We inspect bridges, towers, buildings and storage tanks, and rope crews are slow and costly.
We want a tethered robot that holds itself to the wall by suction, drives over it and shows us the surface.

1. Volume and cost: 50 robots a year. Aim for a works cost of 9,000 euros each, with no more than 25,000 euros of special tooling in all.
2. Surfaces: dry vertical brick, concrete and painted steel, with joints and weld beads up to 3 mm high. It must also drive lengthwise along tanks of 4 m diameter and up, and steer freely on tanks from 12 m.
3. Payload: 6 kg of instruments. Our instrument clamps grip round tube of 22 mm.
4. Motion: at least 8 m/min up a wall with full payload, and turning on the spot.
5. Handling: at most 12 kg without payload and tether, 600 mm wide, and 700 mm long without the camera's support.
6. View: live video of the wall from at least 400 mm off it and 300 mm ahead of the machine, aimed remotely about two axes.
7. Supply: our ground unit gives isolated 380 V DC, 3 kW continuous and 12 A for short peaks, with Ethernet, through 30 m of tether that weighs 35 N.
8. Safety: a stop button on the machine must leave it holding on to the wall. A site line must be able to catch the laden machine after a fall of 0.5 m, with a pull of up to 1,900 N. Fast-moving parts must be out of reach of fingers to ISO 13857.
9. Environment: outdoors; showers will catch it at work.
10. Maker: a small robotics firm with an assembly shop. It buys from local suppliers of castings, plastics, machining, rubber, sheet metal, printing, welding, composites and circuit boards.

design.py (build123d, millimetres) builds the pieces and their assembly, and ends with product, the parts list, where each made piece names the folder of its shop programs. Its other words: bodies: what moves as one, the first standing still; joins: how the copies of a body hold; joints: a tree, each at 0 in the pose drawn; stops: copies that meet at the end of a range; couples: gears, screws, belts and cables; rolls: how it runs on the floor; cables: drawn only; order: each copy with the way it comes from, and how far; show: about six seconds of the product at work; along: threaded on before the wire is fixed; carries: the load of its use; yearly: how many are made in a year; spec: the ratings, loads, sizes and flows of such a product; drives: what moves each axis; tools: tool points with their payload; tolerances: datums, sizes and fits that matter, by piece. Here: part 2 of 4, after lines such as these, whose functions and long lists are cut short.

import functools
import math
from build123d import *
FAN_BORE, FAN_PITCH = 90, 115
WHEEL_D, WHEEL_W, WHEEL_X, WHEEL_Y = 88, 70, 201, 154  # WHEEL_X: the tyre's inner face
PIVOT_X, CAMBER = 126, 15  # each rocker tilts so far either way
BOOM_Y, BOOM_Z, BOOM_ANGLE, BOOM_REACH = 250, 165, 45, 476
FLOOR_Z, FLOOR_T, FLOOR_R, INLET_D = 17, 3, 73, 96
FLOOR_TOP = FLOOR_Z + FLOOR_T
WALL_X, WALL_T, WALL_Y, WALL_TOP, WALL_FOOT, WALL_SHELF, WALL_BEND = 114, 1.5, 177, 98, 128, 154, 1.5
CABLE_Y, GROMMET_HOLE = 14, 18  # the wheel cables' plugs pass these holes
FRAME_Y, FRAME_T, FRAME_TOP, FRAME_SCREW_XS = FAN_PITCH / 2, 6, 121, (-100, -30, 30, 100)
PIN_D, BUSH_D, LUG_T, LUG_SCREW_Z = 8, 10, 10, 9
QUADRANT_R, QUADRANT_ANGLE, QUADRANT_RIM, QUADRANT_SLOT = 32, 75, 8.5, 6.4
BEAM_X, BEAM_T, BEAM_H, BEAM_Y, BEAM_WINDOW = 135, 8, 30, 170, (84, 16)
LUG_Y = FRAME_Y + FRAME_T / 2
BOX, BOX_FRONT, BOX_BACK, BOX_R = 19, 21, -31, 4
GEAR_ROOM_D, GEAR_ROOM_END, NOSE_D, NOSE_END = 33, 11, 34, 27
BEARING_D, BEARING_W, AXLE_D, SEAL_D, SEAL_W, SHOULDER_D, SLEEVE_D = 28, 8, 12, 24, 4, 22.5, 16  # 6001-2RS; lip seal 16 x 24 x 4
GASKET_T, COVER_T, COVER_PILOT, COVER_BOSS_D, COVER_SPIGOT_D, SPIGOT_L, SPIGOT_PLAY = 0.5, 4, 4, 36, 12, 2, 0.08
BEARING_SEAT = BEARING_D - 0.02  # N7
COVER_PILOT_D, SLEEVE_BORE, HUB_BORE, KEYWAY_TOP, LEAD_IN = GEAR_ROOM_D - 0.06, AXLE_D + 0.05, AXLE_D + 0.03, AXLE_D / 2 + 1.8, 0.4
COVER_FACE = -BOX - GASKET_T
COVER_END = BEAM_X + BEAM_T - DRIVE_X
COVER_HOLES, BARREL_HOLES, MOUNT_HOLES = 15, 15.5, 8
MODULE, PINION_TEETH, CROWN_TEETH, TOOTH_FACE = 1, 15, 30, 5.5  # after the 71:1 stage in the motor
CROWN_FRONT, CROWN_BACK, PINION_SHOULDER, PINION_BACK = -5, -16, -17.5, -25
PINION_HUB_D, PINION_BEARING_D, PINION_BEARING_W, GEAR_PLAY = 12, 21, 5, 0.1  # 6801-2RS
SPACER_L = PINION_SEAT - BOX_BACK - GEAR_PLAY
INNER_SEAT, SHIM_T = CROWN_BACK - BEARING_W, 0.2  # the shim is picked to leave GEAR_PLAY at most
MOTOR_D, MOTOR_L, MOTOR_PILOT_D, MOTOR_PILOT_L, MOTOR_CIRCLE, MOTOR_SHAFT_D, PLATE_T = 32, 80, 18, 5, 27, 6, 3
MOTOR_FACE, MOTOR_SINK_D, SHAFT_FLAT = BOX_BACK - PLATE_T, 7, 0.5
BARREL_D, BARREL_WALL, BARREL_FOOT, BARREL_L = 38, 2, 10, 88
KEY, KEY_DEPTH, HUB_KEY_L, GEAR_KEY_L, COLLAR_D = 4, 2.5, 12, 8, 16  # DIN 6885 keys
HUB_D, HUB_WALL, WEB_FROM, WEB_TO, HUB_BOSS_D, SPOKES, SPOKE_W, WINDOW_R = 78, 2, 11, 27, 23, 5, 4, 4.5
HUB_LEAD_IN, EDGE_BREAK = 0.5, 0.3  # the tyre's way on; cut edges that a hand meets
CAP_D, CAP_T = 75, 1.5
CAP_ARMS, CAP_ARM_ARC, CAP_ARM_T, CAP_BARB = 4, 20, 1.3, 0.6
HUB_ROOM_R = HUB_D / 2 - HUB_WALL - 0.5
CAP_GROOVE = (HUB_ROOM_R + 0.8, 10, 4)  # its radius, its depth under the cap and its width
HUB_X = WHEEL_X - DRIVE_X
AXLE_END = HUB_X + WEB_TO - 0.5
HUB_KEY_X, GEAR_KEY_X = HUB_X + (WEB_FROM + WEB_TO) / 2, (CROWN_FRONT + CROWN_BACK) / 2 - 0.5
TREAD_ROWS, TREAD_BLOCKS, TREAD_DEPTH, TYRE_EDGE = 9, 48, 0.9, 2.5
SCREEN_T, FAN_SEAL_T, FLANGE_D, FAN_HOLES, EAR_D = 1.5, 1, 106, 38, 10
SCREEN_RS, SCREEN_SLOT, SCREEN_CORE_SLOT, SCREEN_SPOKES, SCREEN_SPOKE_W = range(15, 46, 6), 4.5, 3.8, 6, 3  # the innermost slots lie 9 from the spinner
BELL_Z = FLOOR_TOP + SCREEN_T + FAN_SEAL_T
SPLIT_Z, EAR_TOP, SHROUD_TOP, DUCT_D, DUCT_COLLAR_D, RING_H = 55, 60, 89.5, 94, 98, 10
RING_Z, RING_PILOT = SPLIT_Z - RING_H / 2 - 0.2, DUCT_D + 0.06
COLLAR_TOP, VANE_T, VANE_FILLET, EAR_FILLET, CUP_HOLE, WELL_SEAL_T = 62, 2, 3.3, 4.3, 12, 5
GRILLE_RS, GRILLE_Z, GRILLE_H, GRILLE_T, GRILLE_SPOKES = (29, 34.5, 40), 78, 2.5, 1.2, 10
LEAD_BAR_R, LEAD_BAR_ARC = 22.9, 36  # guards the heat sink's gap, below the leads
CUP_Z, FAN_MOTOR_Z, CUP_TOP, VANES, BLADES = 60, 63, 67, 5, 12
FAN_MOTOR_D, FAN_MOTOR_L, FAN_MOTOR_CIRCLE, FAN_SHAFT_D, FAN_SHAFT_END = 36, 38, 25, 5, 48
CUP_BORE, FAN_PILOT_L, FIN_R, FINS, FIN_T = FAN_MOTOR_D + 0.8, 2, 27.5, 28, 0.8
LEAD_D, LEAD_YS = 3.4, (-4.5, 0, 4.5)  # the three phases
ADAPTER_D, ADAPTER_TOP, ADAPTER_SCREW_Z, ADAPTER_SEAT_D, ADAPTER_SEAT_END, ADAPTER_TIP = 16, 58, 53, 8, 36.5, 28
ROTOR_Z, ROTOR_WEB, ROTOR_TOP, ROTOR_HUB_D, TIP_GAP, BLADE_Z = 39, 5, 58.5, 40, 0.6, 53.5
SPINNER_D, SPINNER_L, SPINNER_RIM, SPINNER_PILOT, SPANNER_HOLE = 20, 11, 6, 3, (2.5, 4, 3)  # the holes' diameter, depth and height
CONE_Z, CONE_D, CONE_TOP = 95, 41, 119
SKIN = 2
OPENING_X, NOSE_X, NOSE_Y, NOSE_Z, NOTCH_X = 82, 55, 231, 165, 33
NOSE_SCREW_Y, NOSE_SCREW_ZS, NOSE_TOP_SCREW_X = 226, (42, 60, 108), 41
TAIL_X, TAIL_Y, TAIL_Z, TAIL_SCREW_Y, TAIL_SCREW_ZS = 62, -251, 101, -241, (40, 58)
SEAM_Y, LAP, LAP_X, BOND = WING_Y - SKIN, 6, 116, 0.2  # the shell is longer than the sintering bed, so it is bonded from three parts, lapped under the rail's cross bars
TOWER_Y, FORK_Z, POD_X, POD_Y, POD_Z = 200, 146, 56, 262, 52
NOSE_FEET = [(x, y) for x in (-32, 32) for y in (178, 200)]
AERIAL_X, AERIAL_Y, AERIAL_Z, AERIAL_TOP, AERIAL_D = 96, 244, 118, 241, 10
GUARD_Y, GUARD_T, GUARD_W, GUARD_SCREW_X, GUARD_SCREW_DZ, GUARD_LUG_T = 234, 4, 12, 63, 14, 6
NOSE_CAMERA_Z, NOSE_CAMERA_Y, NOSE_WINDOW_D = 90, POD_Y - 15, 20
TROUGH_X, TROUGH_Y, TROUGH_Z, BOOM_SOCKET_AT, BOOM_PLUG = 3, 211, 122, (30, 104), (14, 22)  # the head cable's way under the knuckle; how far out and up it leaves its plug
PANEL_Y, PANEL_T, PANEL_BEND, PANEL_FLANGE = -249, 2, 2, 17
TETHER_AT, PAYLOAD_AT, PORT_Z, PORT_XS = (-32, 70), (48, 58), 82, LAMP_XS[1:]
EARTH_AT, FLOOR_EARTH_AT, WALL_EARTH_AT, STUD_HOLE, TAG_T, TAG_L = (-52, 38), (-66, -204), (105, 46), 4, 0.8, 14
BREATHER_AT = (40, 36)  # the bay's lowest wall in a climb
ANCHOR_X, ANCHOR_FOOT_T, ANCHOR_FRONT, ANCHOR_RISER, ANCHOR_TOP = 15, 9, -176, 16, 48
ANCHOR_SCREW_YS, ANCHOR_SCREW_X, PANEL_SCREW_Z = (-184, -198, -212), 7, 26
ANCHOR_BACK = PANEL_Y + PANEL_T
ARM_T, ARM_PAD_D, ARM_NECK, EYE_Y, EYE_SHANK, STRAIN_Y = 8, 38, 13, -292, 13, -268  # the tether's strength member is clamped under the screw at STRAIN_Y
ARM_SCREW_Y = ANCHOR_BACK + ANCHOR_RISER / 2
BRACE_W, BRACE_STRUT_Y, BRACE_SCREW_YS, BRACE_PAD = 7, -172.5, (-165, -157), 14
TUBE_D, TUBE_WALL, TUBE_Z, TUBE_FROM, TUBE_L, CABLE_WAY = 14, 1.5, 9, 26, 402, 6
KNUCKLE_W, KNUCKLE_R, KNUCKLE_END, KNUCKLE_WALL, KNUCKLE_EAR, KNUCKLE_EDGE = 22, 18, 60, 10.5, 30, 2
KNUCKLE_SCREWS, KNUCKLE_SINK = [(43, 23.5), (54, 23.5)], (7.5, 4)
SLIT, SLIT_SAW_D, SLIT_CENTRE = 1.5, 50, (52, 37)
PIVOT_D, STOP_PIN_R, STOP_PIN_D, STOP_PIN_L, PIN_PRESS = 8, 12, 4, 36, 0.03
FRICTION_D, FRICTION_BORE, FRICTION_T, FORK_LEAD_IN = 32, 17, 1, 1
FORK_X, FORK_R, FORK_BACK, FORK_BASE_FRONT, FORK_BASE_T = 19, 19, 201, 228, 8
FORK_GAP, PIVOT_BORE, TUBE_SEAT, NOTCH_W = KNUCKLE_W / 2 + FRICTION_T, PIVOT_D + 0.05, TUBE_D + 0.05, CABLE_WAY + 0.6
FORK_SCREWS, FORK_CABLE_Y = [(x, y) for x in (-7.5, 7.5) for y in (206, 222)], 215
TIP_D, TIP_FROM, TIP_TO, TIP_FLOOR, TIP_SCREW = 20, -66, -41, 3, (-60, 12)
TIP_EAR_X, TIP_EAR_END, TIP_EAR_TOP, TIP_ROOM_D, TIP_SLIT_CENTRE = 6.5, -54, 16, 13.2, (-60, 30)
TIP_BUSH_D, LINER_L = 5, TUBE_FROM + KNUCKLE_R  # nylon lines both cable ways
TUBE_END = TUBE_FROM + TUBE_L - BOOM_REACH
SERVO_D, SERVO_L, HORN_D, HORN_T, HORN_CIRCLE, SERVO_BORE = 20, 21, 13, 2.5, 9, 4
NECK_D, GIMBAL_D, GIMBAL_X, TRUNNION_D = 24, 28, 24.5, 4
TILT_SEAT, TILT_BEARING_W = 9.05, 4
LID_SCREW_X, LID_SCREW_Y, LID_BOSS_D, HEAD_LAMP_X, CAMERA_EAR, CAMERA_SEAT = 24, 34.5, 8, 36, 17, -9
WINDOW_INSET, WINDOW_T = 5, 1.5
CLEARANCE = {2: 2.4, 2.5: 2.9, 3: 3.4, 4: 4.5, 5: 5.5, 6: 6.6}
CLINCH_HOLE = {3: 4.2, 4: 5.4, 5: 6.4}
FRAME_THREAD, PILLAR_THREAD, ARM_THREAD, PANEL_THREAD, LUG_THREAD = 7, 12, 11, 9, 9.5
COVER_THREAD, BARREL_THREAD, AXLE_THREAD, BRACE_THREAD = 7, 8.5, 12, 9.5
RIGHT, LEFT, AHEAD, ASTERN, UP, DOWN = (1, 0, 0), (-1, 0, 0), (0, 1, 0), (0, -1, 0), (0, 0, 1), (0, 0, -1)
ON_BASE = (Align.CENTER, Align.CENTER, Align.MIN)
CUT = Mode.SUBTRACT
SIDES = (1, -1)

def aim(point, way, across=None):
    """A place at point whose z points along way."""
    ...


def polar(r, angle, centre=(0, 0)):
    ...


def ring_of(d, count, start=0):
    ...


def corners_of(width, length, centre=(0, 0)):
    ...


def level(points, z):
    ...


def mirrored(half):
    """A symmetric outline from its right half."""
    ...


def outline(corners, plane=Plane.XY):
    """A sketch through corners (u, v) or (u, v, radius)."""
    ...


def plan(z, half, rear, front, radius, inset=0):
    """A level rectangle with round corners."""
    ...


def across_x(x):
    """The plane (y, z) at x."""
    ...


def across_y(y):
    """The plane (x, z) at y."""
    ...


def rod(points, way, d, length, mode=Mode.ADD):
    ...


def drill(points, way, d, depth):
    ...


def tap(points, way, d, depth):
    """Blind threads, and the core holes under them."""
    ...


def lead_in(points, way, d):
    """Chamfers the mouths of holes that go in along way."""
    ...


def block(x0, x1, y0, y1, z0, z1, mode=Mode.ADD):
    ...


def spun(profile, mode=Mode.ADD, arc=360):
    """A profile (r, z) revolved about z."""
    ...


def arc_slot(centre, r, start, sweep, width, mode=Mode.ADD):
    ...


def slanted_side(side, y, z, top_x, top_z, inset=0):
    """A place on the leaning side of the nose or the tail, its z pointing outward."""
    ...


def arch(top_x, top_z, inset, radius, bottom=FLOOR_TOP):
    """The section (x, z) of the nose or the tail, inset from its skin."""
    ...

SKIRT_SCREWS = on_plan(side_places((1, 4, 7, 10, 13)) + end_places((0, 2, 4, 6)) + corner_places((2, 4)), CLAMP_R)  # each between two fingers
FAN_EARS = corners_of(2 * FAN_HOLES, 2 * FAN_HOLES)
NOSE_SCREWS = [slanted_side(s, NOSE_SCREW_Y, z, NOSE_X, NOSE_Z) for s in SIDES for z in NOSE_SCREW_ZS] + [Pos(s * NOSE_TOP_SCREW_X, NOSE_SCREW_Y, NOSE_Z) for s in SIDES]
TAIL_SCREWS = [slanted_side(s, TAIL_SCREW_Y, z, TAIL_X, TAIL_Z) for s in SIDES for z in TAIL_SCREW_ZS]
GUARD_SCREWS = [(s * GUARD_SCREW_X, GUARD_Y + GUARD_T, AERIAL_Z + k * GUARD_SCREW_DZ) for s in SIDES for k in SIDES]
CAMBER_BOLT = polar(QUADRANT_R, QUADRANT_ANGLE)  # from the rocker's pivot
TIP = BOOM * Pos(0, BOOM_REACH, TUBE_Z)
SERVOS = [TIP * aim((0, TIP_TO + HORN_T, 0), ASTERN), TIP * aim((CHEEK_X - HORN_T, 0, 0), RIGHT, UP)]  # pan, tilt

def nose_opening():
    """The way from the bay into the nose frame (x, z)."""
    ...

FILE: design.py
def make_nose_frame():
    """Closes the nose, and carries the boom's fork, the aerials and the driving camera."""
    gap, wall, deck = SKIN + 0.3, 3, FORK_Z - 9
    with BuildPart() as pod:
        block(-POD_X, POD_X, NOSE_Y - 2, POD_Y, POD_Z, FORK_Z)
        fillet(pod.edges().filter_by(lambda edge: edge.center().Y > NOSE_Y), 6)
    with BuildPart() as flange:  # carries the nose seal
        extrude(outline(arch(NOSE_X, NOSE_Z, gap + 1, 4), across_y(TOWER_Y)), SKIN, AHEAD)
        extrude(outline(nose_opening(), across_y(TOWER_Y)), SKIN, AHEAD, mode=CUT)
    with BuildPart() as frame:
        extrude(outline(arch(NOSE_X, NOSE_Z, gap, 5), across_y(TOWER_Y)), NOSE_Y - TOWER_Y, AHEAD)
        extrude(outline([(TOWER_Y - 4, FORK_Z + 0.5), (TOWER_Y - 4, NOSE_Z, 8), (NOSE_Y, NOSE_Z), (NOSE_Y, FORK_Z + 0.5)], Plane.YZ), NOTCH_X - 0.5, both=True)
        add(pod.part)
        room = arch(NOSE_X + (NOSE_Z - deck) / 6, deck + gap + wall, gap + wall, 3, FLOOR_TOP + 4)
        extrude(outline(room, across_y(TOWER_Y)), NOSE_Y - TOWER_Y - wall, AHEAD, mode=CUT)
        block(-POD_X + 4, POD_X - 4, NOSE_Y - 5, POD_Y - wall, POD_Z + wall, deck - 2, CUT)
        add(flange.part)
        block(-TROUGH_X - SKIN, TROUGH_X + SKIN, TROUGH_Y - SKIN, POD_Y - 1, TROUGH_Z - SKIN, deck + 1)
        block(-FORK_X - 0.4, FORK_X + 0.4, FORK_BACK - 0.5, NOSE_Y, FORK_Z, NOSE_Z, CUT)
        for s in SIDES:
            block(s * (FORK_X + 3.5), s * (NOSE_X - 7), TOWER_Y + wall, NOSE_SCREW_Y - 5, deck - 1, NOSE_Z - 6, CUT)
            extrude(outline([(NOSE_FEET[0][1] - 6, FLOOR_TOP), (NOSE_Y - 1, FLOOR_TOP), (NOSE_Y - 1, POD_Z), (TOWER_Y, POD_Z), (NOSE_FEET[0][1] - 6, FLOOR_TOP + 9)], across_x(s * 36)), wall, (s, 0, 0))
            block(s * 26, s * 37, NOSE_FEET[0][1] - 6, TOWER_Y + 6, FLOOR_TOP, FLOOR_TOP + 9)
        for x, y, z in GUARD_SCREWS:
            block(x - math.copysign(8, x), x + math.copysign(5, x), y, y + GUARD_LUG_T, z - 5, z + 5)
        with Locations(*[at * Pos(0, 0, -SKIN - 7) for at in NOSE_SCREWS]):
            Cylinder(4.5, 7, align=ON_BASE)
            with Locations((0, 0, 1)):
                Cylinder(2, 6, align=ON_BASE, mode=CUT)
        drill(level(NOSE_FEET, FLOOR_TOP), UP, 5, 9)
        drill(level(FORK_SCREWS, FORK_Z), DOWN, 5, 10)
        block(-TROUGH_X, TROUGH_X, TROUGH_Y, POD_Y, TROUGH_Z, FORK_Z, CUT)  # open above and ahead, shut to the bay
        drill(level([p for p in SKIRT_SCREWS if p[1] > TOWER_Y], FLOOR_TOP), UP, 8, 2.5)
        drill(GUARD_SCREWS, AHEAD, CLEARANCE[3], GUARD_LUG_T)
        for s in SIDES:
            drill([(s * POD_X, AERIAL_Y, AERIAL_Z)], (-s, 0, 0), 8.4, 2 * wall)
        drill([(0, POD_Y, NOSE_CAMERA_Z)], ASTERN, 14.5, wall)
        drill([(0, POD_Y, NOSE_CAMERA_Z)], ASTERN, NOSE_WINDOW_D + 0.4, WINDOW_T)
        drill([(BOOM_SOCKET_AT[0], POD_Y, BOOM_SOCKET_AT[1])], ASTERN, 12.4, wall)
        ears = [(s * CAMERA_EAR, NOSE_CAMERA_Y, NOSE_CAMERA_Z) for s in SIDES]
        rod(ears, AHEAD, 6.5, POD_Y - wall - NOSE_CAMERA_Y)
        drill(ears, AHEAD, 1.8, 8)
    return frame.part


def make_nose_window():
    with BuildPart() as window:
        Cylinder(NOSE_WINDOW_D / 2, WINDOW_T, align=ON_BASE)
    return window.part


def make_aerial_guard():
    """A flat hook behind each aerial, of nylon so as not to detune it; drawn in (x, z)."""
    out, half = AERIAL_X + GUARD_W / 2, GUARD_W / 2
    foot, toe = GUARD_SCREW_DZ + 5, GUARD_SCREW_X + 6
    with BuildPart() as guard:
        extrude(outline([(POD_X + 1, AERIAL_Z - foot, 2), (toe, AERIAL_Z - foot, 2), (toe + 4, AERIAL_Z - half, 4), (out, AERIAL_Z - half, 18), (out, AERIAL_TOP, 4), (out - GUARD_W, AERIAL_TOP, 4),
                         (out - GUARD_W, AERIAL_Z + half, 8), (toe + 4, AERIAL_Z + half, 4), (toe, AERIAL_Z + foot, 2), (POD_X + 1, AERIAL_Z + foot, 2)]), GUARD_T, UP)
        drill([(x, z, 0) for x, _, z in GUARD_SCREWS[:2]], UP, 4, GUARD_T)
    return guard.part


def panel_edge():
    """Where the tail panel's right flange lies: x outward, y up the leaning side, z astern."""
    at = slanted_side(1, PANEL_Y, FLOOR_TOP, TAIL_X, TAIL_Z, SKIN)
    return Plane(at.position, at.z_axis.direction, ASTERN)


PANEL_FLANGE_SPAN = (12, 48)
PANEL_HOLES = [(*TETHER_AT, 16.2), (*PAYLOAD_AT, 16.2), *[(x, PORT_Z, 10.2) for x in PORT_XS], (*BREATHER_AT, 10.2), (*EARTH_AT, STUD_HOLE), *[(s * ANCHOR_SCREW_X, PANEL_SCREW_Z, CLEARANCE[4]) for s in SIDES]]


def tail_panel_sketch():
    """The flat of the tail panel (x, z), as far as its two bends."""
    edge, bend, (low, high) = panel_edge(), PANEL_BEND + PANEL_T, PANEL_FLANGE_SPAN
    flat = lambda u, v: tuple(edge.from_local_coords((u, v, 0)))[::2]
    with BuildSketch() as panel:
        add(outline(arch(TAIL_X, TAIL_Z, SKIN + 0.4, 3, FLOOR_TOP + 0.3)))
        relief = [(1, low - 2), (-bend - 1.5, low - 2), (-bend - 1.5, low), (-bend, low), (-bend, high), (-bend - 1.5, high), (-bend - 1.5, high + 2), (1, high + 2)]
        for s in SIDES:
            add(outline([(s * x, z) for x, z in (flat(*p) for p in relief)]), mode=CUT)
        for x, z, d in PANEL_HOLES:
            with Locations((x, z)):
                Circle(d / 2, mode=CUT)
        with Locations((0, ANCHOR_TOP + ARM_T / 2)):
            RectangleRounded(2 * ARM_NECK + 1.6, ARM_T + 1.6, 0.8, mode=CUT)
    return panel.sketch


def make_tail_panel():
    edge, bend, (low, high) = panel_edge(), PANEL_BEND + PANEL_T, PANEL_FLANGE_SPAN
    section = [(-bend - 1, 0), (0, 0, bend), (0, PANEL_FLANGE), (-PANEL_T, PANEL_FLANGE), (-PANEL_T, PANEL_T, PANEL_BEND), (-bend - 1, PANEL_T)]
    with BuildPart() as flange:
        extrude(outline(section, Plane(edge.origin + edge.y_dir * low, edge.x_dir, edge.y_dir)), high - low, edge.y_dir)
    with BuildPart() as panel:
        extrude(across_y(PANEL_Y) * tail_panel_sketch(), PANEL_T, AHEAD)
        add([flange.part, flange.part.mirror(Plane.YZ)])
        with Locations(*TAIL_SCREWS):
            Cylinder(CLINCH_HOLE[3] / 2, 12, mode=CUT)
    return panel.part


def make_anchor():  # stands between floor and brace, which take the safety line's pull as a couple
    riser, foot = ANCHOR_BACK + ANCHOR_RISER, FLOOR_TOP + ANCHOR_FOOT_T
    with BuildPart() as anchor:
        extrude(outline([(ANCHOR_BACK, FLOOR_TOP), (ANCHOR_FRONT, FLOOR_TOP), (ANCHOR_FRONT, foot), (riser, foot), (riser, ANCHOR_TOP), (ANCHOR_BACK, ANCHOR_TOP)], Plane.YZ), ANCHOR_X, both=True)
        drill([(0, y, FLOOR_TOP) for y in ANCHOR_SCREW_YS], UP, 5, ANCHOR_FOOT_T)
        tap([(s * ANCHOR_SCREW_X, ARM_SCREW_Y, ANCHOR_TOP) for s in SIDES], DOWN, 5, ARM_THREAD)
        tap([(s * ANCHOR_SCREW_X, ANCHOR_BACK, PANEL_SCREW_Z) for s in SIDES], AHEAD, 4, PANEL_THREAD)
    return anchor.part


def anchor_arm_sketch():
    with BuildSketch() as arm:
        add(outline(mirrored([(ARM_NECK, EYE_Y), (ARM_NECK, ANCHOR_BACK + ANCHOR_RISER, 3)])))
        with Locations((0, EYE_Y)):
            Circle(ARM_PAD_D / 2)
        fillet(arm.vertices().filter_by(lambda v: EYE_Y + 1 < v.Y < STRAIN_Y), 8)
    return arm.sketch


def make_anchor_arm():
    with BuildPart() as arm:
        extrude(anchor_arm_sketch(), ARM_T, UP)
        drill([(s * ANCHOR_SCREW_X, ARM_SCREW_Y, 0) for s in SIDES], UP, CLEARANCE[5], ARM_T)
        drill([(0, EYE_Y, 0), (0, STRAIN_Y, 0)], UP, 6, ARM_T)
    return arm.part


def anchor_brace_sketch():
    web, pad_end, apex = WALL_X - WALL_T, BRACE_SCREW_YS[1] + 4.5, ARM_SCREW_Y - 2
    slope = (BRACE_STRUT_Y - apex) / (web - ARM_NECK)
    inner = lambda y: ARM_NECK + (y - apex - BRACE_W * math.hypot(1, slope)) / slope
    with BuildSketch() as brace:
        add(outline(mirrored([(ARM_NECK, ANCHOR_BACK + 1, 2), (ARM_NECK, apex, 2), (web, BRACE_STRUT_Y, 2), (web, pad_end, 1), (web - BRACE_PAD, pad_end, 3), (web - BRACE_PAD - 5, BRACE_STRUT_Y + BRACE_W, 4)])))
        add(outline(mirrored([(inner(y), y, r) for y, r in ((ARM_SCREW_Y + 9, 8), (BRACE_STRUT_Y, 3))])), mode=CUT)
    return brace.sketch


def make_anchor_brace():
    """A triangle at the arm's height: two ties to the side walls, and a strut between them."""
    with BuildPart() as brace:
        extrude(anchor_brace_sketch(), ARM_T, UP)
        drill([(s * ANCHOR_SCREW_X, ARM_SCREW_Y, 0) for s in SIDES], UP, CLEARANCE[5], ARM_T)
        for s in SIDES:
            tap([(s * (WALL_X - WALL_T), y, ARM_T / 2) for y in BRACE_SCREW_YS], (-s, 0, 0), 4, BRACE_THREAD)
    return brace.part


# ======== Rockers: the pivot lies inboard of the tyres, so each is set to the tank's curve and then clamped

BEAM_HOLES = [(f * WHEEL_Y + y, z) for f in SIDES for y, z in corners_of(2 * MOUNT_HOLES, 2 * MOUNT_HOLES)] + [(f * (LUG_Y + LUG_T / 2), s * LUG_SCREW_Z) for f in SIDES for s in SIDES]


def make_rocker_beam():
    """Lies flat here: x along the robot, y its height."""
    with BuildPart() as beam:
        Box(2 * BEAM_Y, BEAM_H, BEAM_T, align=ON_BASE)
        with BuildSketch():
            SlotOverall(*BEAM_WINDOW)
        extrude(amount=BEAM_T, mode=CUT)
        drill(level(BEAM_HOLES, 0), UP, CLEARANCE[4], BEAM_T)
        drill([(f * WHEEL_Y, 0, 0) for f in SIDES], UP, COVER_SPIGOT_D, BEAM_T)
        lead_in([(f * WHEEL_Y, 0, BEAM_T) for f in SIDES], DOWN, COVER_SPIGOT_D)
    return beam.part


def rocker_lug_sketch():
    """About the pivot: x outward, y up."""
    face, half = BEAM_X - PIVOT_X, BEAM_H / 2
    with BuildSketch() as lug:
        add(outline([(face, -half), (face, half + 4, 8), polar(7, QUADRANT_ANGLE - 90, CAMBER_BOLT), polar(7, QUADRANT_ANGLE + 90, CAMBER_BOLT), (-7, half - 1, 6), (-9, 0, 9), (-6, -half, 3)]))
        with Locations(CAMBER_BOLT):
            Circle(7)
    return lug.sketch


def make_rocker_lug():
    with BuildPart() as lug:
        extrude(rocker_lug_sketch(), LUG_T, UP)
        drill([(0, 0, 0)], UP, BUSH_D, LUG_T)
        lead_in([(0, 0, LUG_T)], DOWN, BUSH_D)
        drill([(*CAMBER_BOLT, 0)], UP, 6, LUG_T)
        tap([(BEAM_X - PIVOT_X, s * LUG_SCREW_Z, LUG_T / 2) for s in SIDES], LEFT, 4, LUG_THREAD)
    return lug.part


PIN_SHANK, PIN_GROOVE = LUG_T + FRAME_T + 0.2, (6, 0.75)  # DIN 6799 clip


def pin_skin():
    r, end = PIN_D / 2 - 0.02, -PIN_SHANK - 3
    return [(r - 0.5, end), (r, end + 0.5), (r, 0), (6, 0), (6, 2), (5.5, 2.5)]


def make_rocker_pin():
    skin, (d, width) = pin_skin(), PIN_GROOVE
    with BuildPart() as pin:
        spun([(0, skin[0][1]), *skin, (0, skin[-1][1])])
        spun([(d / 2, -PIN_SHANK), (PIN_D, -PIN_SHANK), (PIN_D, -PIN_SHANK - width), (d / 2, -PIN_SHANK - width)], CUT)
    return pin.part


# ======== Wheel drives

BARREL_SCREWS = corners_of(2 * BARREL_HOLES, 2 * BARREL_HOLES)
COVER_SCREWS = corners_of(2 * COVER_HOLES, 2 * COVER_HOLES)
MOTOR_SCREWS = ring_of(MOTOR_CIRCLE, 4)
MOUNT_SCREWS = corners_of(2 * MOUNT_HOLES, 2 * MOUNT_HOLES)


def housing_sketch():
    return outline([(BOX_BACK, -BOX), (BOX_FRONT, -BOX, BOX_R), (BOX_FRONT, BOX, BOX_R), (BOX_BACK, BOX)])


def make_gear_housing():
    with BuildPart() as housing:
        extrude(Plane.YZ * housing_sketch(), BOX, both=True)
        rod([(BOX, 0, 0)], RIGHT, NOSE_D, NOSE_END - BOX)
        drill([(-BOX, 0, 0)], RIGHT, GEAR_ROOM_D, BOX + GEAR_ROOM_END)
        drill([(GEAR_ROOM_END, 0, 0)], RIGHT, BEARING_SEAT, BEARING_W)
        drill([(BOX, 0, 0)], RIGHT, SHOULDER_D, NOSE_END - BOX)
        drill([(NOSE_END, 0, 0)], LEFT, SEAL_D, SEAL_W)
        drill([(0, BOX_BACK, 0)], AHEAD, MOTOR_PILOT_D, -BOX_BACK)
        drill([(0, BOX_BACK, 0)], AHEAD, PINION_BEARING_D, PINION_SHOULDER - BOX_BACK)
        lead_in([(-BOX, 0, 0)], RIGHT, GEAR_ROOM_D)
        lead_in([(GEAR_ROOM_END, 0, 0)], RIGHT, BEARING_SEAT)
        lead_in([(NOSE_END, 0, 0)], LEFT, SEAL_D)
        lead_in([(0, BOX_BACK, 0)], AHEAD, PINION_BEARING_D)
        tap([(-BOX, y, z) for y, z in COVER_SCREWS], RIGHT, 3, COVER_THREAD)
        tap([(x, BOX_BACK, z) for x, z in BARREL_SCREWS], AHEAD, 3, BARREL_THREAD)
    return housing.part


def cover_sketch():
    with BuildSketch() as cover:
        RectangleRounded(2 * BOX_FRONT, 2 * BOX, BOX_R)
    return cover.sketch


COVER_L = COVER_FACE - COVER_END
COVER_SEAT = COVER_FACE - INNER_SEAT + SHIM_T + GEAR_PLAY


def make_gear_cover():
    """z points inboard from the gasket's face; its round boss is the drive's foot on the rocker."""
    pilot, spigot, seat, top = COVER_PILOT_D / 2, (COVER_SPIGOT_D - SPIGOT_PLAY) / 2, BEARING_SEAT / 2, COVER_L + SPIGOT_L
    with BuildPart() as cover:
        extrude(cover_sketch(), COVER_T, UP)
        spun([(0, -COVER_PILOT), (pilot - LEAD_IN, -COVER_PILOT), (pilot, LEAD_IN - COVER_PILOT), (pilot, COVER_T / 2), (COVER_BOSS_D / 2, COVER_T / 2), (COVER_BOSS_D / 2, COVER_L),
              (spigot, COVER_L), (spigot, top - LEAD_IN), (spigot - LEAD_IN, top), (0, top)])
        spun([(0, -COVER_PILOT), (seat + LEAD_IN, -COVER_PILOT), (seat, LEAD_IN - COVER_PILOT), (seat, COVER_SEAT), (SHOULDER_D / 2, COVER_SEAT), (SHOULDER_D / 2, COVER_SEAT + 1), (0, COVER_SEAT + 1)], CUT)
        drill(level(COVER_SCREWS, 0), UP, CLEARANCE[3], COVER_T)
        drill(level(MOUNT_SCREWS, COVER_SEAT), UP, 4, COVER_L)
    return cover.part


def make_cover_gasket():
    with BuildPart() as gasket:
        extrude(cover_sketch(), GASKET_T, UP)
        drill([(0, 0, 0)], UP, GEAR_ROOM_D + 0.2, GASKET_T)
        drill(level(COVER_SCREWS, 0), UP, CLEARANCE[3], GASKET_T)
    return gasket.part


def make_motor_plate():
    with BuildPart() as plate:
        extrude(plan(0, BOX, -BOX, BOX, 1.5), PLATE_T, UP)
        drill([(0, 0, 0)], UP, MOTOR_PILOT_D + 0.3, PLATE_T)
        drill(level(BARREL_SCREWS, 0), UP, CLEARANCE[3], PLATE_T)
        with Locations(*level(MOTOR_SCREWS, PLATE_T)):
            CounterSinkHole(CLEARANCE[3] / 2, MOTOR_SINK_D / 2, counter_sink_angle=90)
    return plate.part


def make_motor_barrel():
    with BuildPart() as barrel:
        Cylinder(BARREL_D / 2 - 0.1, BARREL_L, align=ON_BASE)
        fillet(barrel.edges().sort_by(Axis.Z)[-1], 2)
        extrude(plan(0, BOX, -BOX, BOX, 1.5), BARREL_FOOT, UP)
        drill([(0, 0, 0)], UP, BARREL_D - 2 * BARREL_WALL, BARREL_L - WALL_T)
        drill([(0, 0, 0)], UP, GROMMET_HOLE, BARREL_L)
        drill(level(BARREL_SCREWS, 0), UP, CLEARANCE[3], BARREL_FOOT)
    return barrel.part


def axle_skin():
    r, collar = AXLE_D / 2, COLLAR_D / 2
    return [(r - 0.5, INNER_SEAT), (r, INNER_SEAT + 0.5), (r, CROWN_FRONT), (collar, CROWN_FRONT), (collar, GEAR_ROOM_END), (r, GEAR_ROOM_END), (r, AXLE_END - 0.5), (r - 0.5, AXLE_END)]


AXLE_KEYS = [(HUB_KEY_X, HUB_KEY_L), (GEAR_KEY_X, GEAR_KEY_L)]


def make_axle():
    with BuildPart() as axle:
        spun([(0, INNER_SEAT), *axle_skin(), (0, AXLE_END)])
        for z, length in AXLE_KEYS:
            with BuildSketch(Plane((AXLE_D / 2 - KEY_DEPTH, 0, z), UP, RIGHT)):
                SlotOverall(length, KEY)
            extrude(amount=KEY_DEPTH, mode=CUT)
        tap([(0, 0, AXLE_END)], DOWN, 5, AXLE_THREAD)
    return axle.part


SLEEVE_L = HUB_X + WEB_FROM - BOX


def sleeve_skin():
    r = SLEEVE_D / 2
    return [(r - LEAD_IN, 0), (r, 0.7), (r, SLEEVE_L - 0.7), (r - LEAD_IN, SLEEVE_L)]


def make_seal_sleeve():  # the lip seal runs on it
    with BuildPart() as sleeve:
        spun([(SLEEVE_BORE / 2, 0), *sleeve_skin(), (SLEEVE_BORE / 2, SLEEVE_L)])
    return sleeve.part


def keyed_bore(z0, z1, d=AXLE_D):
    drill([(0, 0, z0)], UP, d, z1 - z0)
    block(0, KEYWAY_TOP, -KEY / 2, KEY / 2, z0, z1, CUT)


def spoke_window(inner, outer, spokes, spoke_w, radius):
    """The opening between two spokes, about +x."""
    half = 180 / spokes
    apex = spoke_w / 2 / math.sin(math.radians(half))
    with BuildSketch() as window:
        Circle(outer)
        Circle(inner, mode=CUT)
        add(outline([(apex, 0), *[polar(2 * outer, s * half, (apex, 0)) for s in SIDES]]), mode=Mode.INTERSECT)
        fillet(window.vertices(), radius)
    return window.sketch


def hub_window():
    return spoke_window(HUB_BOSS_D / 2, HUB_ROOM_R, SPOKES, SPOKE_W, WINDOW_R)


def make_wheel_hub():
    r, room, seat, (groove, depth, width) = HUB_D / 2, HUB_D / 2 - HUB_WALL, WHEEL_W - CAP_T, CAP_GROOVE
    with BuildPart() as hub:
        spun([(0, WEB_FROM), (room, WEB_FROM), (room, 0), (r - HUB_LEAD_IN, 0), (r, HUB_LEAD_IN), (r, WHEEL_W), (CAP_D / 2, WHEEL_W), (CAP_D / 2, seat), (HUB_ROOM_R, seat), (HUB_ROOM_R, WEB_TO), (0, WEB_TO)])
        rims = hub.edges().filter_by(GeomType.CIRCLE).group_by(Axis.Z)
        chamfer([rims[0].sort_by(SortBy.RADIUS)[0], *rims[-1]], EDGE_BREAK)
        drill([(0, 0, seat - depth)], DOWN, 2 * groove, width)
        for k in range(SPOKES):
            extrude(Rot(0, 0, (k + 0.5) * 360 / SPOKES) * Pos(0, 0, WEB_FROM) * hub_window(), WEB_TO - WEB_FROM, UP, mode=CUT)
        keyed_bore(WEB_FROM, WEB_TO, HUB_BORE)
        lead_in([(0, 0, WEB_FROM)], UP, HUB_BORE)
    return hub.part


def make_hub_cap():
    """Snaps into the hub; a rod through the spokes pushes it out again, to reach the wheel's screw."""
    back, barb, (_, depth, width) = HUB_ROOM_R - 0.2, HUB_ROOM_R + CAP_BARB, CAP_GROOVE
    crest, end = -depth - CAP_BARB, 0.4 - depth - width
    with BuildPart() as arm:
        spun([(back - CAP_ARM_T - 0.7, 0), (back, 0), (back, 0.2 - depth), (barb, crest), (barb, crest - 0.6), (back - 0.3, end), (back - CAP_ARM_T, end), (back - CAP_ARM_T, -1)], arc=CAP_ARM_ARC)
    with BuildPart() as cap:
        Cylinder(CAP_D / 2 - 0.25, CAP_T, align=ON_BASE)
        with PolarLocations(0, CAP_ARMS):
            add(arm.part)
    return cap.part


@functools.cache
def tread_form():
    """The tyre before it is bored: V grooves round it and across it leave the blocks."""
    r, root, groove = WHEEL_D / 2, WHEEL_D / 2 - TREAD_DEPTH, 1.15 * TREAD_DEPTH
    rows = [TYRE_EDGE + (WHEEL_W - 2 * TYRE_EDGE) * k / TREAD_ROWS for k in range(1, TREAD_ROWS)]
    grooves = [corner for z in rows for corner in ((r, z - groove), (root - 0.1, z), (r, z + groove))]
    step, half = 360 / TREAD_BLOCKS, math.degrees(2 * groove / r)
    with BuildPart() as tread:
        spun([(0, 0), (r - TYRE_EDGE, 0), (r, TYRE_EDGE), *grooves, (r, WHEEL_W - TYRE_EDGE), (r - TYRE_EDGE, WHEEL_W), (0, WHEEL_W)])
        star = [corner for k in range(TREAD_BLOCKS) for corner in (polar(r + TREAD_DEPTH, (k + 0.5) * step - half), polar(root, (k + 0.5) * step), polar(r + TREAD_DEPTH, (k + 0.5) * step + half))]
        extrude(outline(star), WHEEL_W, UP, mode=Mode.INTERSECT)
    return tread.part


TYRE_BORE = HUB_D + 0.1


def make_tyre():
    with BuildPart() as tyre:
        add(tread_form())
        drill([(0, 0, 0)], UP, TYRE_BORE, WHEEL_W)
    return tyre.part


def bevel_teeth(teeth, mate, phase):
    """Straight 20 degree bevel teeth; the cone's apex is the origin and the gear lies toward -z. Gives the root line (r, z), heel first."""
    cone, pitch_r = math.atan2(teeth, mate), MODULE * teeth / 2
    reach, back_r = pitch_r / math.sin(cone), pitch_r / math.cos(cone)
    base, toe = back_r * math.cos(math.radians(20)), 1 - TOOTH_FACE / reach
    involute = lambda r: math.tan(a := math.acos(min(base / r, 1))) - a

    def flank(height, s):
        r = back_r + height
        angle = (math.pi * MODULE / 2 - 0.07) / (2 * back_r) + involute(back_r) - involute(r)
        return r * math.cos(angle) - back_r, s * r * math.sin(angle)

    section = lambda k: Plane((k * pitch_r, 0, -k * reach * math.cos(cone)), (math.cos(cone), 0, math.sin(cone)), (-math.sin(cone), 0, math.cos(cone)))
    with BuildPart() as tooth:
        for k in (1, toe):
            with BuildSketch(section(k)):
                with BuildLine():
                    sides = [[Vector(flank(h * MODULE, s)) * k for h in (-1.6, -0.5, 0.25, 1)] for s in SIDES]
                    for side in sides:
                        ThreePointArc(*side[1:])
                    Polyline(sides[0][1], sides[0][0], sides[1][0], sides[1][1])
                    Line(sides[0][3], sides[1][3])
                make_face()
        loft(ruled=True)
    with PolarLocations(0, teeth, phase):
        add(tooth.part)
    root = lambda k: (k * (pitch_r - 1.25 * MODULE * math.cos(cone)), -k * (reach * math.cos(cone) + 1.25 * MODULE * math.sin(cone)))
    return root(1.02), root(toe - 0.02)


def make_crown_gear():
    with BuildPart() as gear:
        heel, toe = bevel_teeth(CROWN_TEETH, PINION_TEETH, 0)
        spun([(0, CROWN_FRONT), (toe[0] - 1, CROWN_FRONT), toe, heel, (heel[0], heel[1] - 2), (10, heel[1] - 2), (10, CROWN_BACK + 1), (COLLAR_D / 2 + 0.4, CROWN_BACK), (0, CROWN_BACK)])
        keyed_bore(CROWN_BACK, 0)
    return gear.part


def make_bevel_pinion():
    """Its own bearing takes the teeth's side load and thrust; the motor's shaft slides in it."""
    hub = (PINION_HUB_D + 0.01) / 2  # k5
    with BuildPart() as gear:
        heel, toe = bevel_teeth(PINION_TEETH, CROWN_TEETH, 180 / PINION_TEETH)
        spun([(0, toe[1]), toe, heel, (hub + 1, heel[1] - 0.5), (hub + 1, PINION_SHOULDER), (hub, PINION_SHOULDER), (hub, PINION_BACK + LEAD_IN), (hub - LEAD_IN, PINION_BACK), (0, PINION_BACK)])
        with BuildSketch():  # the bore has the shaft's flat
            Circle(MOTOR_SHAFT_D / 2)
            with Locations((MOTOR_SHAFT_D / 2, 0)):
                Rectangle(2 * SHAFT_FLAT, MOTOR_SHAFT_D, mode=CUT)
        extrude(amount=PINION_BACK, mode=CUT)
        lead_in([(0, 0, PINION_BACK)], UP, MOTOR_SHAFT_D)
    return gear.part


SPACER_BORE = MOTOR_PILOT_D + 0.05


def spacer_skin():
    r = PINION_BEARING_D / 2 - 0.02
    return [(r - LEAD_IN, 0), (r, LEAD_IN), (r, SPACER_L - LEAD_IN), (r - LEAD_IN, SPACER_L)]


def make_pinion_spacer():  # backs the pinion's bearing against the motor plate, and centres the motor
    with BuildPart() as spacer:
        spun([(SPACER_BORE / 2, 0), *spacer_skin(), (SPACER_BORE / 2, SPACER_L)])
    return spacer.part


def make_gearmotor():
    """Planetary stage, motor, spring brake and encoder in one can; the face is at z = 0."""
    with BuildPart() as motor:
        spun([(0, -MOTOR_L), (14, -MOTOR_L), (14, -66), (MOTOR_D / 2, -66), (MOTOR_D / 2, -28), (15.5, -28), (15.5, -27), (MOTOR_D / 2, -27), (MOTOR_D / 2, 0), (MOTOR_PILOT_D / 2, 0), (MOTOR_PILOT_D / 2, MOTOR_PILOT_L), (0, MOTOR_PILOT_L)])
        drill([(0, 0, MOTOR_PILOT_L)], DOWN, MOTOR_SHAFT_D + 0.1, 20.1)
        drill(level(MOTOR_SCREWS, 0), DOWN, 3, 7)
    return motor.part


def make_gearmotor_shaft():
    tip = -MOTOR_FACE - 11
    with BuildPart() as shaft:
        rod([(0, 0, MOTOR_PILOT_L - 20)], UP, MOTOR_SHAFT_D, tip + 20 - MOTOR_PILOT_L)
        block(MOTOR_SHAFT_D / 2 - SHAFT_FLAT, 4, -4, 4, MOTOR_PILOT_L + 3, tip, CUT)
    return shaft.part


def make_key(length):
    with BuildPart() as key:
        with BuildSketch():
            SlotOverall(length, KEY)
        extrude(amount=KEY)
    return key.part

def make_lip_seal():
    with BuildPart() as seal:
        spun([(SEAL_D / 2, 0), (SEAL_D / 2, SEAL_W), (SLEEVE_D / 2 + 0.6, SEAL_W), (SLEEVE_D / 2, 1), (SLEEVE_D / 2, 0.4), (SLEEVE_D / 2 + 1, 0.4), (SLEEVE_D / 2 + 1.5, SEAL_W - 1), (SEAL_D / 2 - 1.2, SEAL_W - 1), (SEAL_D / 2 - 1.2, 0)])
    return seal.part


# ======== Fans: each piece is drawn about the fan's axis, most at their height from the wall

def fan_flange():
    with BuildSketch() as flange:
        Circle(FLANGE_D / 2)
        with Locations(*FAN_EARS):
            Circle(EAR_D / 2)
            Circle(CLEARANCE[3] / 2, mode=CUT)
    return flange.sketch


def make_inlet_screen():
    with BuildPart() as screen:
        with BuildSketch():
            add(fan_flange())
            for r in SCREEN_RS:
                slot = SCREEN_CORE_SLOT if r == SCREEN_RS[0] else SCREEN_SLOT
                sector, web = 360 / SCREEN_SPOKES, math.degrees(math.asin((SCREEN_SPOKE_W + slot) / 2 / r))
                for k in range(SCREEN_SPOKES):
                    arc_slot((0, 0), r, sector * k + web, sector - 2 * web, slot, CUT)
        extrude(amount=SCREEN_T)
    return screen.part


def make_fan_seal():
    with BuildPart() as seal:
        extrude(fan_flange(), FAN_SEAL_T, UP)
        drill([(0, 0, 0)], UP, INLET_D, FAN_SEAL_T)
    return seal.part


def fan_ears(z0, z1):
    rod(level(FAN_EARS, z0), UP, EAR_D - 2, z1 - z0)
    with PolarLocations(DUCT_COLLAR_D / 2 + 0.5, 4, 45):
        with Locations((0, 0, z0)):
            Box(6, 4, z1 - z0, align=ON_BASE)
    drill(level(FAN_EARS, z0), UP, CLEARANCE[3], z1 - z0)


RING_SEAT = DUCT_D / 2 + 0.15


def make_inlet_bell():
    r, duct, collar, seat = FAN_BORE / 2, DUCT_D / 2, DUCT_COLLAR_D / 2, RING_Z
    with BuildPart() as bell:
        extrude(Pos(0, 0, BELL_Z) * fan_flange(), 3, UP)
        spun([(0, BELL_Z), (collar + 1, BELL_Z), (collar + 1, BELL_Z + 3), (duct, BELL_Z + 9), (duct, seat - 4), (collar, seat - 2), (collar, SPLIT_Z), (0, SPLIT_Z)])
        fan_ears(BELL_Z, SPLIT_Z)
        spun([(0, BELL_Z), (INLET_D / 2, BELL_Z), (r, BELL_Z + 5, 9), (r, seat), (RING_SEAT, seat), (RING_SEAT, SPLIT_Z), (0, SPLIT_Z)], CUT)
    return bell.part


def ring_skin():
    r = DUCT_D / 2
    return [(r - LEAD_IN, 0), (r, LEAD_IN), (r, RING_H - LEAD_IN), (r - LEAD_IN, RING_H)]


def make_burst_ring():
    """The red band round the blade tips; the motor mount is centred on it."""
    with BuildPart() as ring:
        spun([(FAN_BORE / 2, 0), *ring_skin(), (FAN_BORE / 2, RING_H)])
    return ring.part


def mount_sketch():
    with BuildSketch() as mount:
        Circle(DUCT_COLLAR_D / 2)
        for turn in (45, 135):
            SlotCenterToCenter(2 * math.hypot(FAN_HOLES, FAN_HOLES), EAR_D - 2, rotation=turn)
        fillet(mount.vertices().filter_by(lambda v: math.hypot(v.X, v.Y) < DUCT_COLLAR_D / 2 + 0.1 and abs(v.Y) > 1), EAR_FILLET)
    return mount.sketch


def vane_window(radius=VANE_FILLET):
    return spoke_window(CONE_D / 2, FAN_BORE / 2, VANES, VANE_T, radius)


FAN_MOTOR_SCREWS = ring_of(FAN_MOTOR_CIRCLE, 4, 45)


def make_motor_mount():
    """The stator: bored in one set-up for the burst ring and the motor's pilot, it holds the rotor within 0.1 of the ring's centre, and sheds motor heat."""
    with BuildPart() as mount:
        extrude(Pos(0, 0, SPLIT_Z) * mount_sketch(), EAR_TOP - SPLIT_Z, UP)
        rod([(0, 0, SPLIT_Z)], UP, DUCT_COLLAR_D, COLLAR_TOP - SPLIT_Z)
        rod([(0, 0, SPLIT_Z)], UP, DUCT_D, CUP_TOP - SPLIT_Z)
        chamfer(mount.edges().sort_by(Axis.Z)[-1], LEAD_IN)
        for mouth, way, d, floor in ((SPLIT_Z, UP, RING_PILOT, CUP_Z), (CUP_TOP, DOWN, CUP_BORE, FAN_MOTOR_Z), (FAN_MOTOR_Z, DOWN, CUP_HOLE, CUP_Z)):
            drill([(0, 0, mouth)], way, d, abs(floor - mouth))
            lead_in([(0, 0, mouth)], way, d)
        for k in range(VANES):
            extrude(Rot(0, 0, k * 360 / VANES) * Pos(0, 0, CUP_Z) * vane_window(), CUP_TOP - CUP_Z, UP, mode=CUT)
        drill(level(FAN_MOTOR_SCREWS + FAN_EARS, SPLIT_Z), UP, CLEARANCE[3], FAN_MOTOR_Z - SPLIT_Z)
    return mount.part


def make_fan_shroud():
    """The duct behind the stator. Deep in it, thin ring vanes leave slots of 4.4 mm, 20 mm from the blades (ISO 13857 asks 10)."""
    r, duct, collar = FAN_BORE / 2, DUCT_D / 2, DUCT_COLLAR_D / 2
    with BuildPart() as shroud:
        spun([(RING_SEAT, COLLAR_TOP + BOND), (collar, COLLAR_TOP + BOND), (collar, CUP_TOP + 1), (duct, CUP_TOP + 3), (duct, SHROUD_TOP - 4), (collar, SHROUD_TOP - 2), (collar, SHROUD_TOP), (r, SHROUD_TOP), (r, CUP_TOP), (RING_SEAT, CUP_TOP)])
        with BuildSketch(Plane.XY.offset(GRILLE_Z)):
            for ring in reversed(GRILLE_RS):
                Circle(ring + GRILLE_T / 2)
                Circle(ring - GRILLE_T / 2, mode=CUT)
            with PolarLocations(GRILLE_RS[0], GRILLE_SPOKES):
                Rectangle(r + 1 - GRILLE_RS[0], GRILLE_T, align=(Align.MIN, Align.CENTER))
            arc_slot((0, 0), LEAD_BAR_R, -LEAD_BAR_ARC / 2, LEAD_BAR_ARC, GRILLE_T)
            with PolarLocations(LEAD_BAR_R, 2, 3 - LEAD_BAR_ARC / 2, LEAD_BAR_ARC - 6, endpoint=True):
                Rectangle(GRILLE_RS[0] - LEAD_BAR_R, GRILLE_T, align=(Align.MIN, Align.CENTER))
        extrude(amount=GRILLE_H)
        with BuildSketch(across_x(r - 1)):  # a notch for each lead, which is laid in with its plug on and shut in by the well seal
            with Locations(*[(y, SHROUD_TOP) for y in LEAD_YS]):
                SlotCenterToCenter(LEAD_D, LEAD_D + 0.1, rotation=90)
        extrude(amount=collar - r + 2, mode=CUT)
    return shroud.part


def make_tail_cone():
    seat, cup = FAN_MOTOR_Z + FAN_MOTOR_L, FAN_MOTOR_D / 2 + 0.15
    with BuildPart() as cone:
        with BuildSketch(Plane.XZ):
            with Locations((0, seat)):
                Ellipse(CONE_D / 2, CONE_TOP - seat)
                Ellipse(CONE_D / 2 - 3.5, CONE_TOP - seat - 1.6, mode=CUT)
                Rectangle(CONE_D, CONE_D, align=(Align.MIN, Align.MIN), mode=Mode.INTERSECT)
            Polygon((cup, CONE_Z), (CONE_D / 2, CONE_Z), (CONE_D / 2, seat), (cup, seat), align=None)
        revolve(axis=Axis.Z)
    return cone.part


def adapter_skin():
    r, seat, shoulder = ADAPTER_D / 2, ADAPTER_SEAT_D / 2 - 0.01, ROTOR_Z + ROTOR_WEB
    return [(2.3, ADAPTER_TIP), (3, ADAPTER_TIP + 0.7), (3, ADAPTER_SEAT_END), (seat - 0.3, ADAPTER_SEAT_END), (seat, ADAPTER_SEAT_END + 0.3), (seat, shoulder), (r, shoulder), (r, ADAPTER_TOP - 0.5), (r - 0.5, ADAPTER_TOP)]


ADAPTER_RELIEF = (4.6, 2)
ADAPTER_BORE = ADAPTER_TOP - FAN_SHAFT_END + 1


def make_fan_adapter():
    d, width = ADAPTER_RELIEF
    with BuildPart() as adapter:
        spun([(0, ADAPTER_TIP), *adapter_skin(), (0, ADAPTER_TOP)])
        spun([(d / 2, ADAPTER_SEAT_END), (4, ADAPTER_SEAT_END), (4, ADAPTER_SEAT_END - width), (d / 2, ADAPTER_SEAT_END - width)], CUT)
        drill([(0, 0, ADAPTER_TOP)], DOWN, FAN_SHAFT_D, ADAPTER_BORE)
        drill([(0, 0, ADAPTER_TOP)], DOWN, FAN_SHAFT_D - 0.2, ADAPTER_BORE + 0.6)
        drill([(0, 0, ADAPTER_SCREW_Z)], RIGHT, 3, ADAPTER_D)
    return adapter.part


def make_spinner():
    """A light domed nut that clamps the rotor, centred on the rotor's own seat; z points away from the rotor."""
    r = SPINNER_D / 2
    with BuildPart() as spinner:
        with BuildSketch(Plane.XZ):
            with BuildLine():
                Polyline((0, SPINNER_L), (0, 0), (r, 0), (r, SPINNER_RIM))
                RadiusArc((r, SPINNER_RIM), (r - SPINNER_L + SPINNER_RIM, SPINNER_L), SPINNER_RIM - SPINNER_L)
                Line((r - SPINNER_L + SPINNER_RIM, SPINNER_L), (0, SPINNER_L))
            make_face()
        revolve(axis=Axis.Z)
        drill([(0, 0, 0)], UP, 6, SPINNER_L)
        drill([(0, 0, 0)], UP, ADAPTER_SEAT_D, SPINNER_PILOT)
        for s in SIDES:  # for a hook spanner
            drill([(s * r, 0, SPANNER_HOLE[2])], (-s, 0, 0), *SPANNER_HOLE[:2])
    return spinner.part


def make_fan_rotor():
    """Twelve twisted blades of fine pitch, for 2.6 kPa at 0.11 m3/s; it turns anticlockwise seen from the spinner, which tightens it, and blows away from the wall."""
    hub, tip = ROTOR_HUB_D / 2, FAN_BORE / 2 - TIP_GAP
    with BuildPart() as blade:
        for r, chord, angle, thick in ((hub - 2, 15, 32, 1.6), ((hub + tip) / 2, 19, 20, 1.3), (tip + 1, 22, 15, 1)):
            with BuildSketch(Plane((r, 0, BLADE_Z), AHEAD, RIGHT)):
                Rectangle(chord, thick, rotation=angle)
        loft()
        Cylinder(tip, 2 * ROTOR_TOP, mode=Mode.INTERSECT)
    with BuildPart() as rotor:
        spun([(ADAPTER_SEAT_D / 2, ROTOR_Z), (hub, ROTOR_Z, 3), (hub, ROTOR_TOP), (hub - 2.5, ROTOR_TOP), (hub - 2.5, ROTOR_Z + ROTOR_WEB), (ADAPTER_SEAT_D / 2, ROTOR_Z + ROTOR_WEB)])
        with PolarLocations(0, BLADES):
            add(blade.part)
    return rotor.part


def make_fan_motor():
    with BuildPart() as motor:
        rod([(0, 0, FAN_MOTOR_Z)], UP, FAN_MOTOR_D, FAN_MOTOR_L)
        rod([(0, 0, FAN_MOTOR_Z)], DOWN, CUP_HOLE - 0.03, FAN_PILOT_L)
        drill([(0, 0, FAN_MOTOR_Z)], DOWN, FAN_SHAFT_D + 0.1, FAN_PILOT_L)
        drill([(0, 0, FAN_MOTOR_Z + 3)], UP, 17, FAN_MOTOR_L - 6)
        drill([(0, 0, FAN_MOTOR_Z)], UP, FAN_SHAFT_D + 0.1, FAN_MOTOR_L)
        drill(level(FAN_MOTOR_SCREWS, FAN_MOTOR_Z), UP, 3, 6)
    return motor.part


def make_fan_motor_shaft():
    with BuildPart() as shaft:
        rod([(0, 0, FAN_SHAFT_END)], UP, FAN_SHAFT_D, FAN_MOTOR_Z + FAN_MOTOR_L - FAN_SHAFT_END)
        rod([(0, 0, FAN_MOTOR_Z + 3.1)], UP, 16, FAN_MOTOR_L - 6.2)
        block(FAN_SHAFT_D / 2 - SHAFT_FLAT, 4, -4, 4, FAN_SHAFT_END, ADAPTER_TOP, CUT)
    return shaft.part


def make_heat_sink():
    """A finned spring clip round the fan motor; the leads leave through its gap. With the mount it sheds 2.4 W/K: 60 K at the motor's rated loss."""
    r, z = FAN_MOTOR_D / 2, CUP_TOP + 1
    with BuildPart() as sink:
        with BuildSketch(Plane.XY.offset(z)):
            Circle(r + 1.2)
            with PolarLocations(r, FINS, 24, 312, endpoint=True):
                Rectangle(FIN_R - r, FIN_T, align=(Align.MIN, Align.CENTER))
            Circle(r, mode=CUT)
            with Locations((r, 0)):
                Rectangle(8, 2 * LEAD_YS[-1] + LEAD_D + 0.6, mode=CUT)
        extrude(amount=CONE_Z - z - 0.5)
    return sink.part


def make_well_seal():  # the shell squeezes it by 30%
    return make_ring(FAN_BORE, DUCT_COLLAR_D + 2, WELL_SEAL_T)


# ======== Boom

def fork_sketch():
    """Seen from the side (y, z)."""
    base = FORK_Z + FORK_BASE_T
    with BuildSketch() as fork:
        add(outline([(FORK_BACK, FORK_Z), (BOOM_Y, FORK_Z), (BOOM_Y, BOOM_Z), polar(FORK_R, 115, (BOOM_Y, BOOM_Z)), (FORK_BACK, base + 8, 4)]))
        with Locations((BOOM_Y, BOOM_Z)):
            Circle(FORK_R)
    return fork.sketch


def stop_slot():  # the stop pin ends the boom's swing at level and at upright, and can be drifted out through either cheek
    with BuildSketch(across_x(FORK_GAP)) as slot:
        arc_slot((BOOM_Y, BOOM_Z), STOP_PIN_R, -89.6, 89.2, STOP_PIN_D + 0.2)
    return slot.sketch


def fork_opening():
    """Seen from above: the room in front of the base, and the cable's notch."""
    with BuildSketch(Plane.XY.offset(FORK_Z)) as opening:
        add(outline(mirrored([(FORK_GAP, FORK_BASE_FRONT, 3.5), (FORK_GAP, BOOM_Y + FORK_R + 8, 3.5)])))
        with Locations((0, FORK_BASE_FRONT)):
            SlotOverall(2 * (FORK_BASE_FRONT - FORK_CABLE_Y + 3), NOTCH_W, rotation=90)
    return opening.sketch


def make_boom_fork():
    base, top = FORK_Z + FORK_BASE_T, BOOM_Z + FORK_R
    with BuildPart() as fork:
        extrude(Plane.YZ * fork_sketch(), FORK_X, both=True)
        block(-FORK_GAP, FORK_GAP, FORK_BACK, BOOM_Y + FORK_R, base, BOOM_Z + FORK_R, CUT)
        extrude(fork_opening(), FORK_BASE_T, UP, mode=CUT)
        drill([(-FORK_X, BOOM_Y, BOOM_Z)], RIGHT, PIVOT_BORE, 2 * FORK_X)
        lead_in([(-FORK_X, BOOM_Y, BOOM_Z)], RIGHT, PIVOT_BORE)
        extrude(stop_slot(), 2 * FORK_X, both=True, mode=CUT)
        extrude(outline(mirrored([(FORK_GAP, top - FORK_LEAD_IN), (FORK_GAP + 2 * FORK_LEAD_IN, top + FORK_LEAD_IN)]), across_y(BOOM_Y)), FORK_R, both=True, mode=CUT)
        drill(level(FORK_SCREWS, FORK_Z), UP, CLEARANCE[4], FORK_BASE_T)
    return fork.part


def knuckle_sketch():
    low, high = TUBE_Z - KNUCKLE_WALL, TUBE_Z + KNUCKLE_WALL
    with BuildSketch() as knuckle:
        add(outline([(0, 0), polar(KNUCKLE_R, -50), (24, low, 12), (KNUCKLE_END, low, 3), (KNUCKLE_END, KNUCKLE_EAR, 3), (36, KNUCKLE_EAR, 3), (33, high, 6), (12, high, 12), (0, KNUCKLE_R)]))
        Circle(KNUCKLE_R)
    return knuckle.sketch


def make_boom_knuckle():
    half = KNUCKLE_W / 2
    with BuildPart() as knuckle:
        extrude(Plane.YZ * knuckle_sketch(), half, both=True)
        fillet(knuckle.edges().filter_by(lambda edge: abs(edge.center().X) > half - 0.1), KNUCKLE_EDGE)
        drill([(-half, 0, 0)], RIGHT, PIVOT_BORE, KNUCKLE_W)
        drill([(0, KNUCKLE_END, TUBE_Z)], ASTERN, TUBE_SEAT, KNUCKLE_END - TUBE_FROM)
        lead_in([(0, KNUCKLE_END, TUBE_Z)], ASTERN, TUBE_SEAT)
        lead_in([(-half, 0, 0)], RIGHT, PIVOT_BORE)
        drill([(0, TUBE_FROM, TUBE_Z)], ASTERN, CABLE_WAY, TUBE_FROM + KNUCKLE_R)
        drill([(-half, 0, -STOP_PIN_R)], RIGHT, STOP_PIN_D - PIN_PRESS, KNUCKLE_W)
        with BuildSketch(across_x(-SLIT / 2)):
            SlotCenterPoint((SLIT_CENTRE[0] + 15, SLIT_CENTRE[1]), SLIT_CENTRE, SLIT_SAW_D)
        extrude(amount=SLIT, mode=CUT)
        drill([(-half, y, z) for y, z in KNUCKLE_SCREWS], RIGHT, 4, KNUCKLE_W)
        drill([(-half, y, z) for y, z in KNUCKLE_SCREWS], RIGHT, CLEARANCE[4], half)
        drill([(-half, y, z) for y, z in KNUCKLE_SCREWS], RIGHT, *KNUCKLE_SINK)
    return knuckle.part


def make_friction_washer():
    """A hard rubber lining, bonded to the knuckle and keyed by the stop pin. With the knob at 1 N m the pair holds 6 N m; the level boom weighs 1.3."""
    with BuildPart() as washer:
        add(make_ring(FRICTION_BORE, FRICTION_D, FRICTION_T))
        drill([(STOP_PIN_R, 0, 0)], UP, STOP_PIN_D, FRICTION_T)
    return washer.part


def make_boom_tube():
    return make_ring(TUBE_D - 2 * TUBE_WALL, TUBE_D, TUBE_L)


HORN_SCREWS = ring_of(HORN_CIRCLE, 3, 90)


def tip_sketch():
    """The clamp's collar and ear (x, z)."""
    with BuildSketch() as collar:
        Circle(TIP_D / 2)
        add(outline(mirrored([(TIP_EAR_X, 0), (TIP_EAR_X, TIP_EAR_TOP, 2)])))
        fillet(collar.vertices().filter_by(lambda v: 1 < v.Y < TIP_D / 2), 3.5)
    return across_y(TIP_FROM) * collar.sketch


def make_tip_clamp():
    mouth, screw = [(0, TIP_FROM, 0)], [(-TIP_EAR_X, *TIP_SCREW)]
    with BuildPart() as clamp:
        extrude(tip_sketch(), TIP_EAR_END - TIP_FROM, AHEAD)
        rod(mouth, AHEAD, TIP_D, TIP_TO - TIP_FROM)
        chamfer(clamp.edges().sort_by(Axis.Y)[-1], LEAD_IN)
        drill(mouth, AHEAD, TUBE_SEAT, TUBE_END - TIP_FROM)
        lead_in(mouth, AHEAD, TUBE_SEAT)
        drill(mouth, AHEAD, TIP_ROOM_D, TIP_TO - TIP_FLOOR - TIP_FROM)
        drill(mouth, AHEAD, TIP_BUSH_D, TIP_TO - TIP_FROM)
        with BuildSketch(across_x(-SLIT / 2)):
            SlotCenterPoint((TIP_SLIT_CENTRE[0] - 15, TIP_SLIT_CENTRE[1]), TIP_SLIT_CENTRE, SLIT_SAW_D)
        extrude(amount=SLIT, mode=CUT)
        drill(screw, RIGHT, 3, 2 * TIP_EAR_X)
        drill(screw, RIGHT, CLEARANCE[3], TIP_EAR_X)
        drill([(u, TIP_TO, v) for u, v in HORN_SCREWS], ASTERN, CLEARANCE[2], TIP_FLOOR)
    return clamp.part


SERVO_SCREW_Z, SERVO_SCREW_SEAT = -8, SERVO_D / 2 + 1.5


def make_gimbal_housing():
    """The pan servo lies in its neck and the tilt servo in its barrel."""
    room = SERVO_D + 0.2
    screws = [TIP.inverse() * at * aim((s * SERVO_SCREW_SEAT, 0, SERVO_SCREW_Z), (s, 0, 0)) for at in SERVOS for s in SIDES]
    with BuildPart() as housing:
        rod([(-GIMBAL_X, 0, 0)], RIGHT, GIMBAL_D, 2 * GIMBAL_X)
        chamfer(housing.edges().filter_by(GeomType.CIRCLE), 1)
        rod([(0, 0, 0)], ASTERN, NECK_D, -TIP_TO - 1)
        drill([(GIMBAL_X, 0, 0)], LEFT, room, 2 * GIMBAL_X - 6)
        drill([(0, TIP_TO, 0)], AHEAD, room, HORN_T + SERVO_L)
        drill([(0, 0, 0)], ASTERN, 14, -TIP_TO)
        drill([(-GIMBAL_X, 0, 0)], RIGHT, TILT_SEAT, TILT_BEARING_W)  # 684 bearing, set in retaining compound
        for mouth, way, d in (((GIMBAL_X, 0, 0), LEFT, room), ((0, TIP_TO + 1, 0), AHEAD, room), ((-GIMBAL_X, 0, 0), RIGHT, TILT_SEAT)):
            lead_in([mouth], way, d)
        drill([(-GIMBAL_X, 0, 0)], RIGHT, 7, 6)
        extrude(outline([(0, 0), polar(40, -75), (40, 0), polar(40, 75)], across_x(-3.5)), 5, RIGHT, mode=CUT)  # the cable swings here, and rain runs out
        with Locations(*screws):
            Cylinder(CLEARANCE[2] / 2, 5, mode=CUT)
            Cylinder(2.3, 4, align=ON_BASE, mode=CUT)
    return housing.part
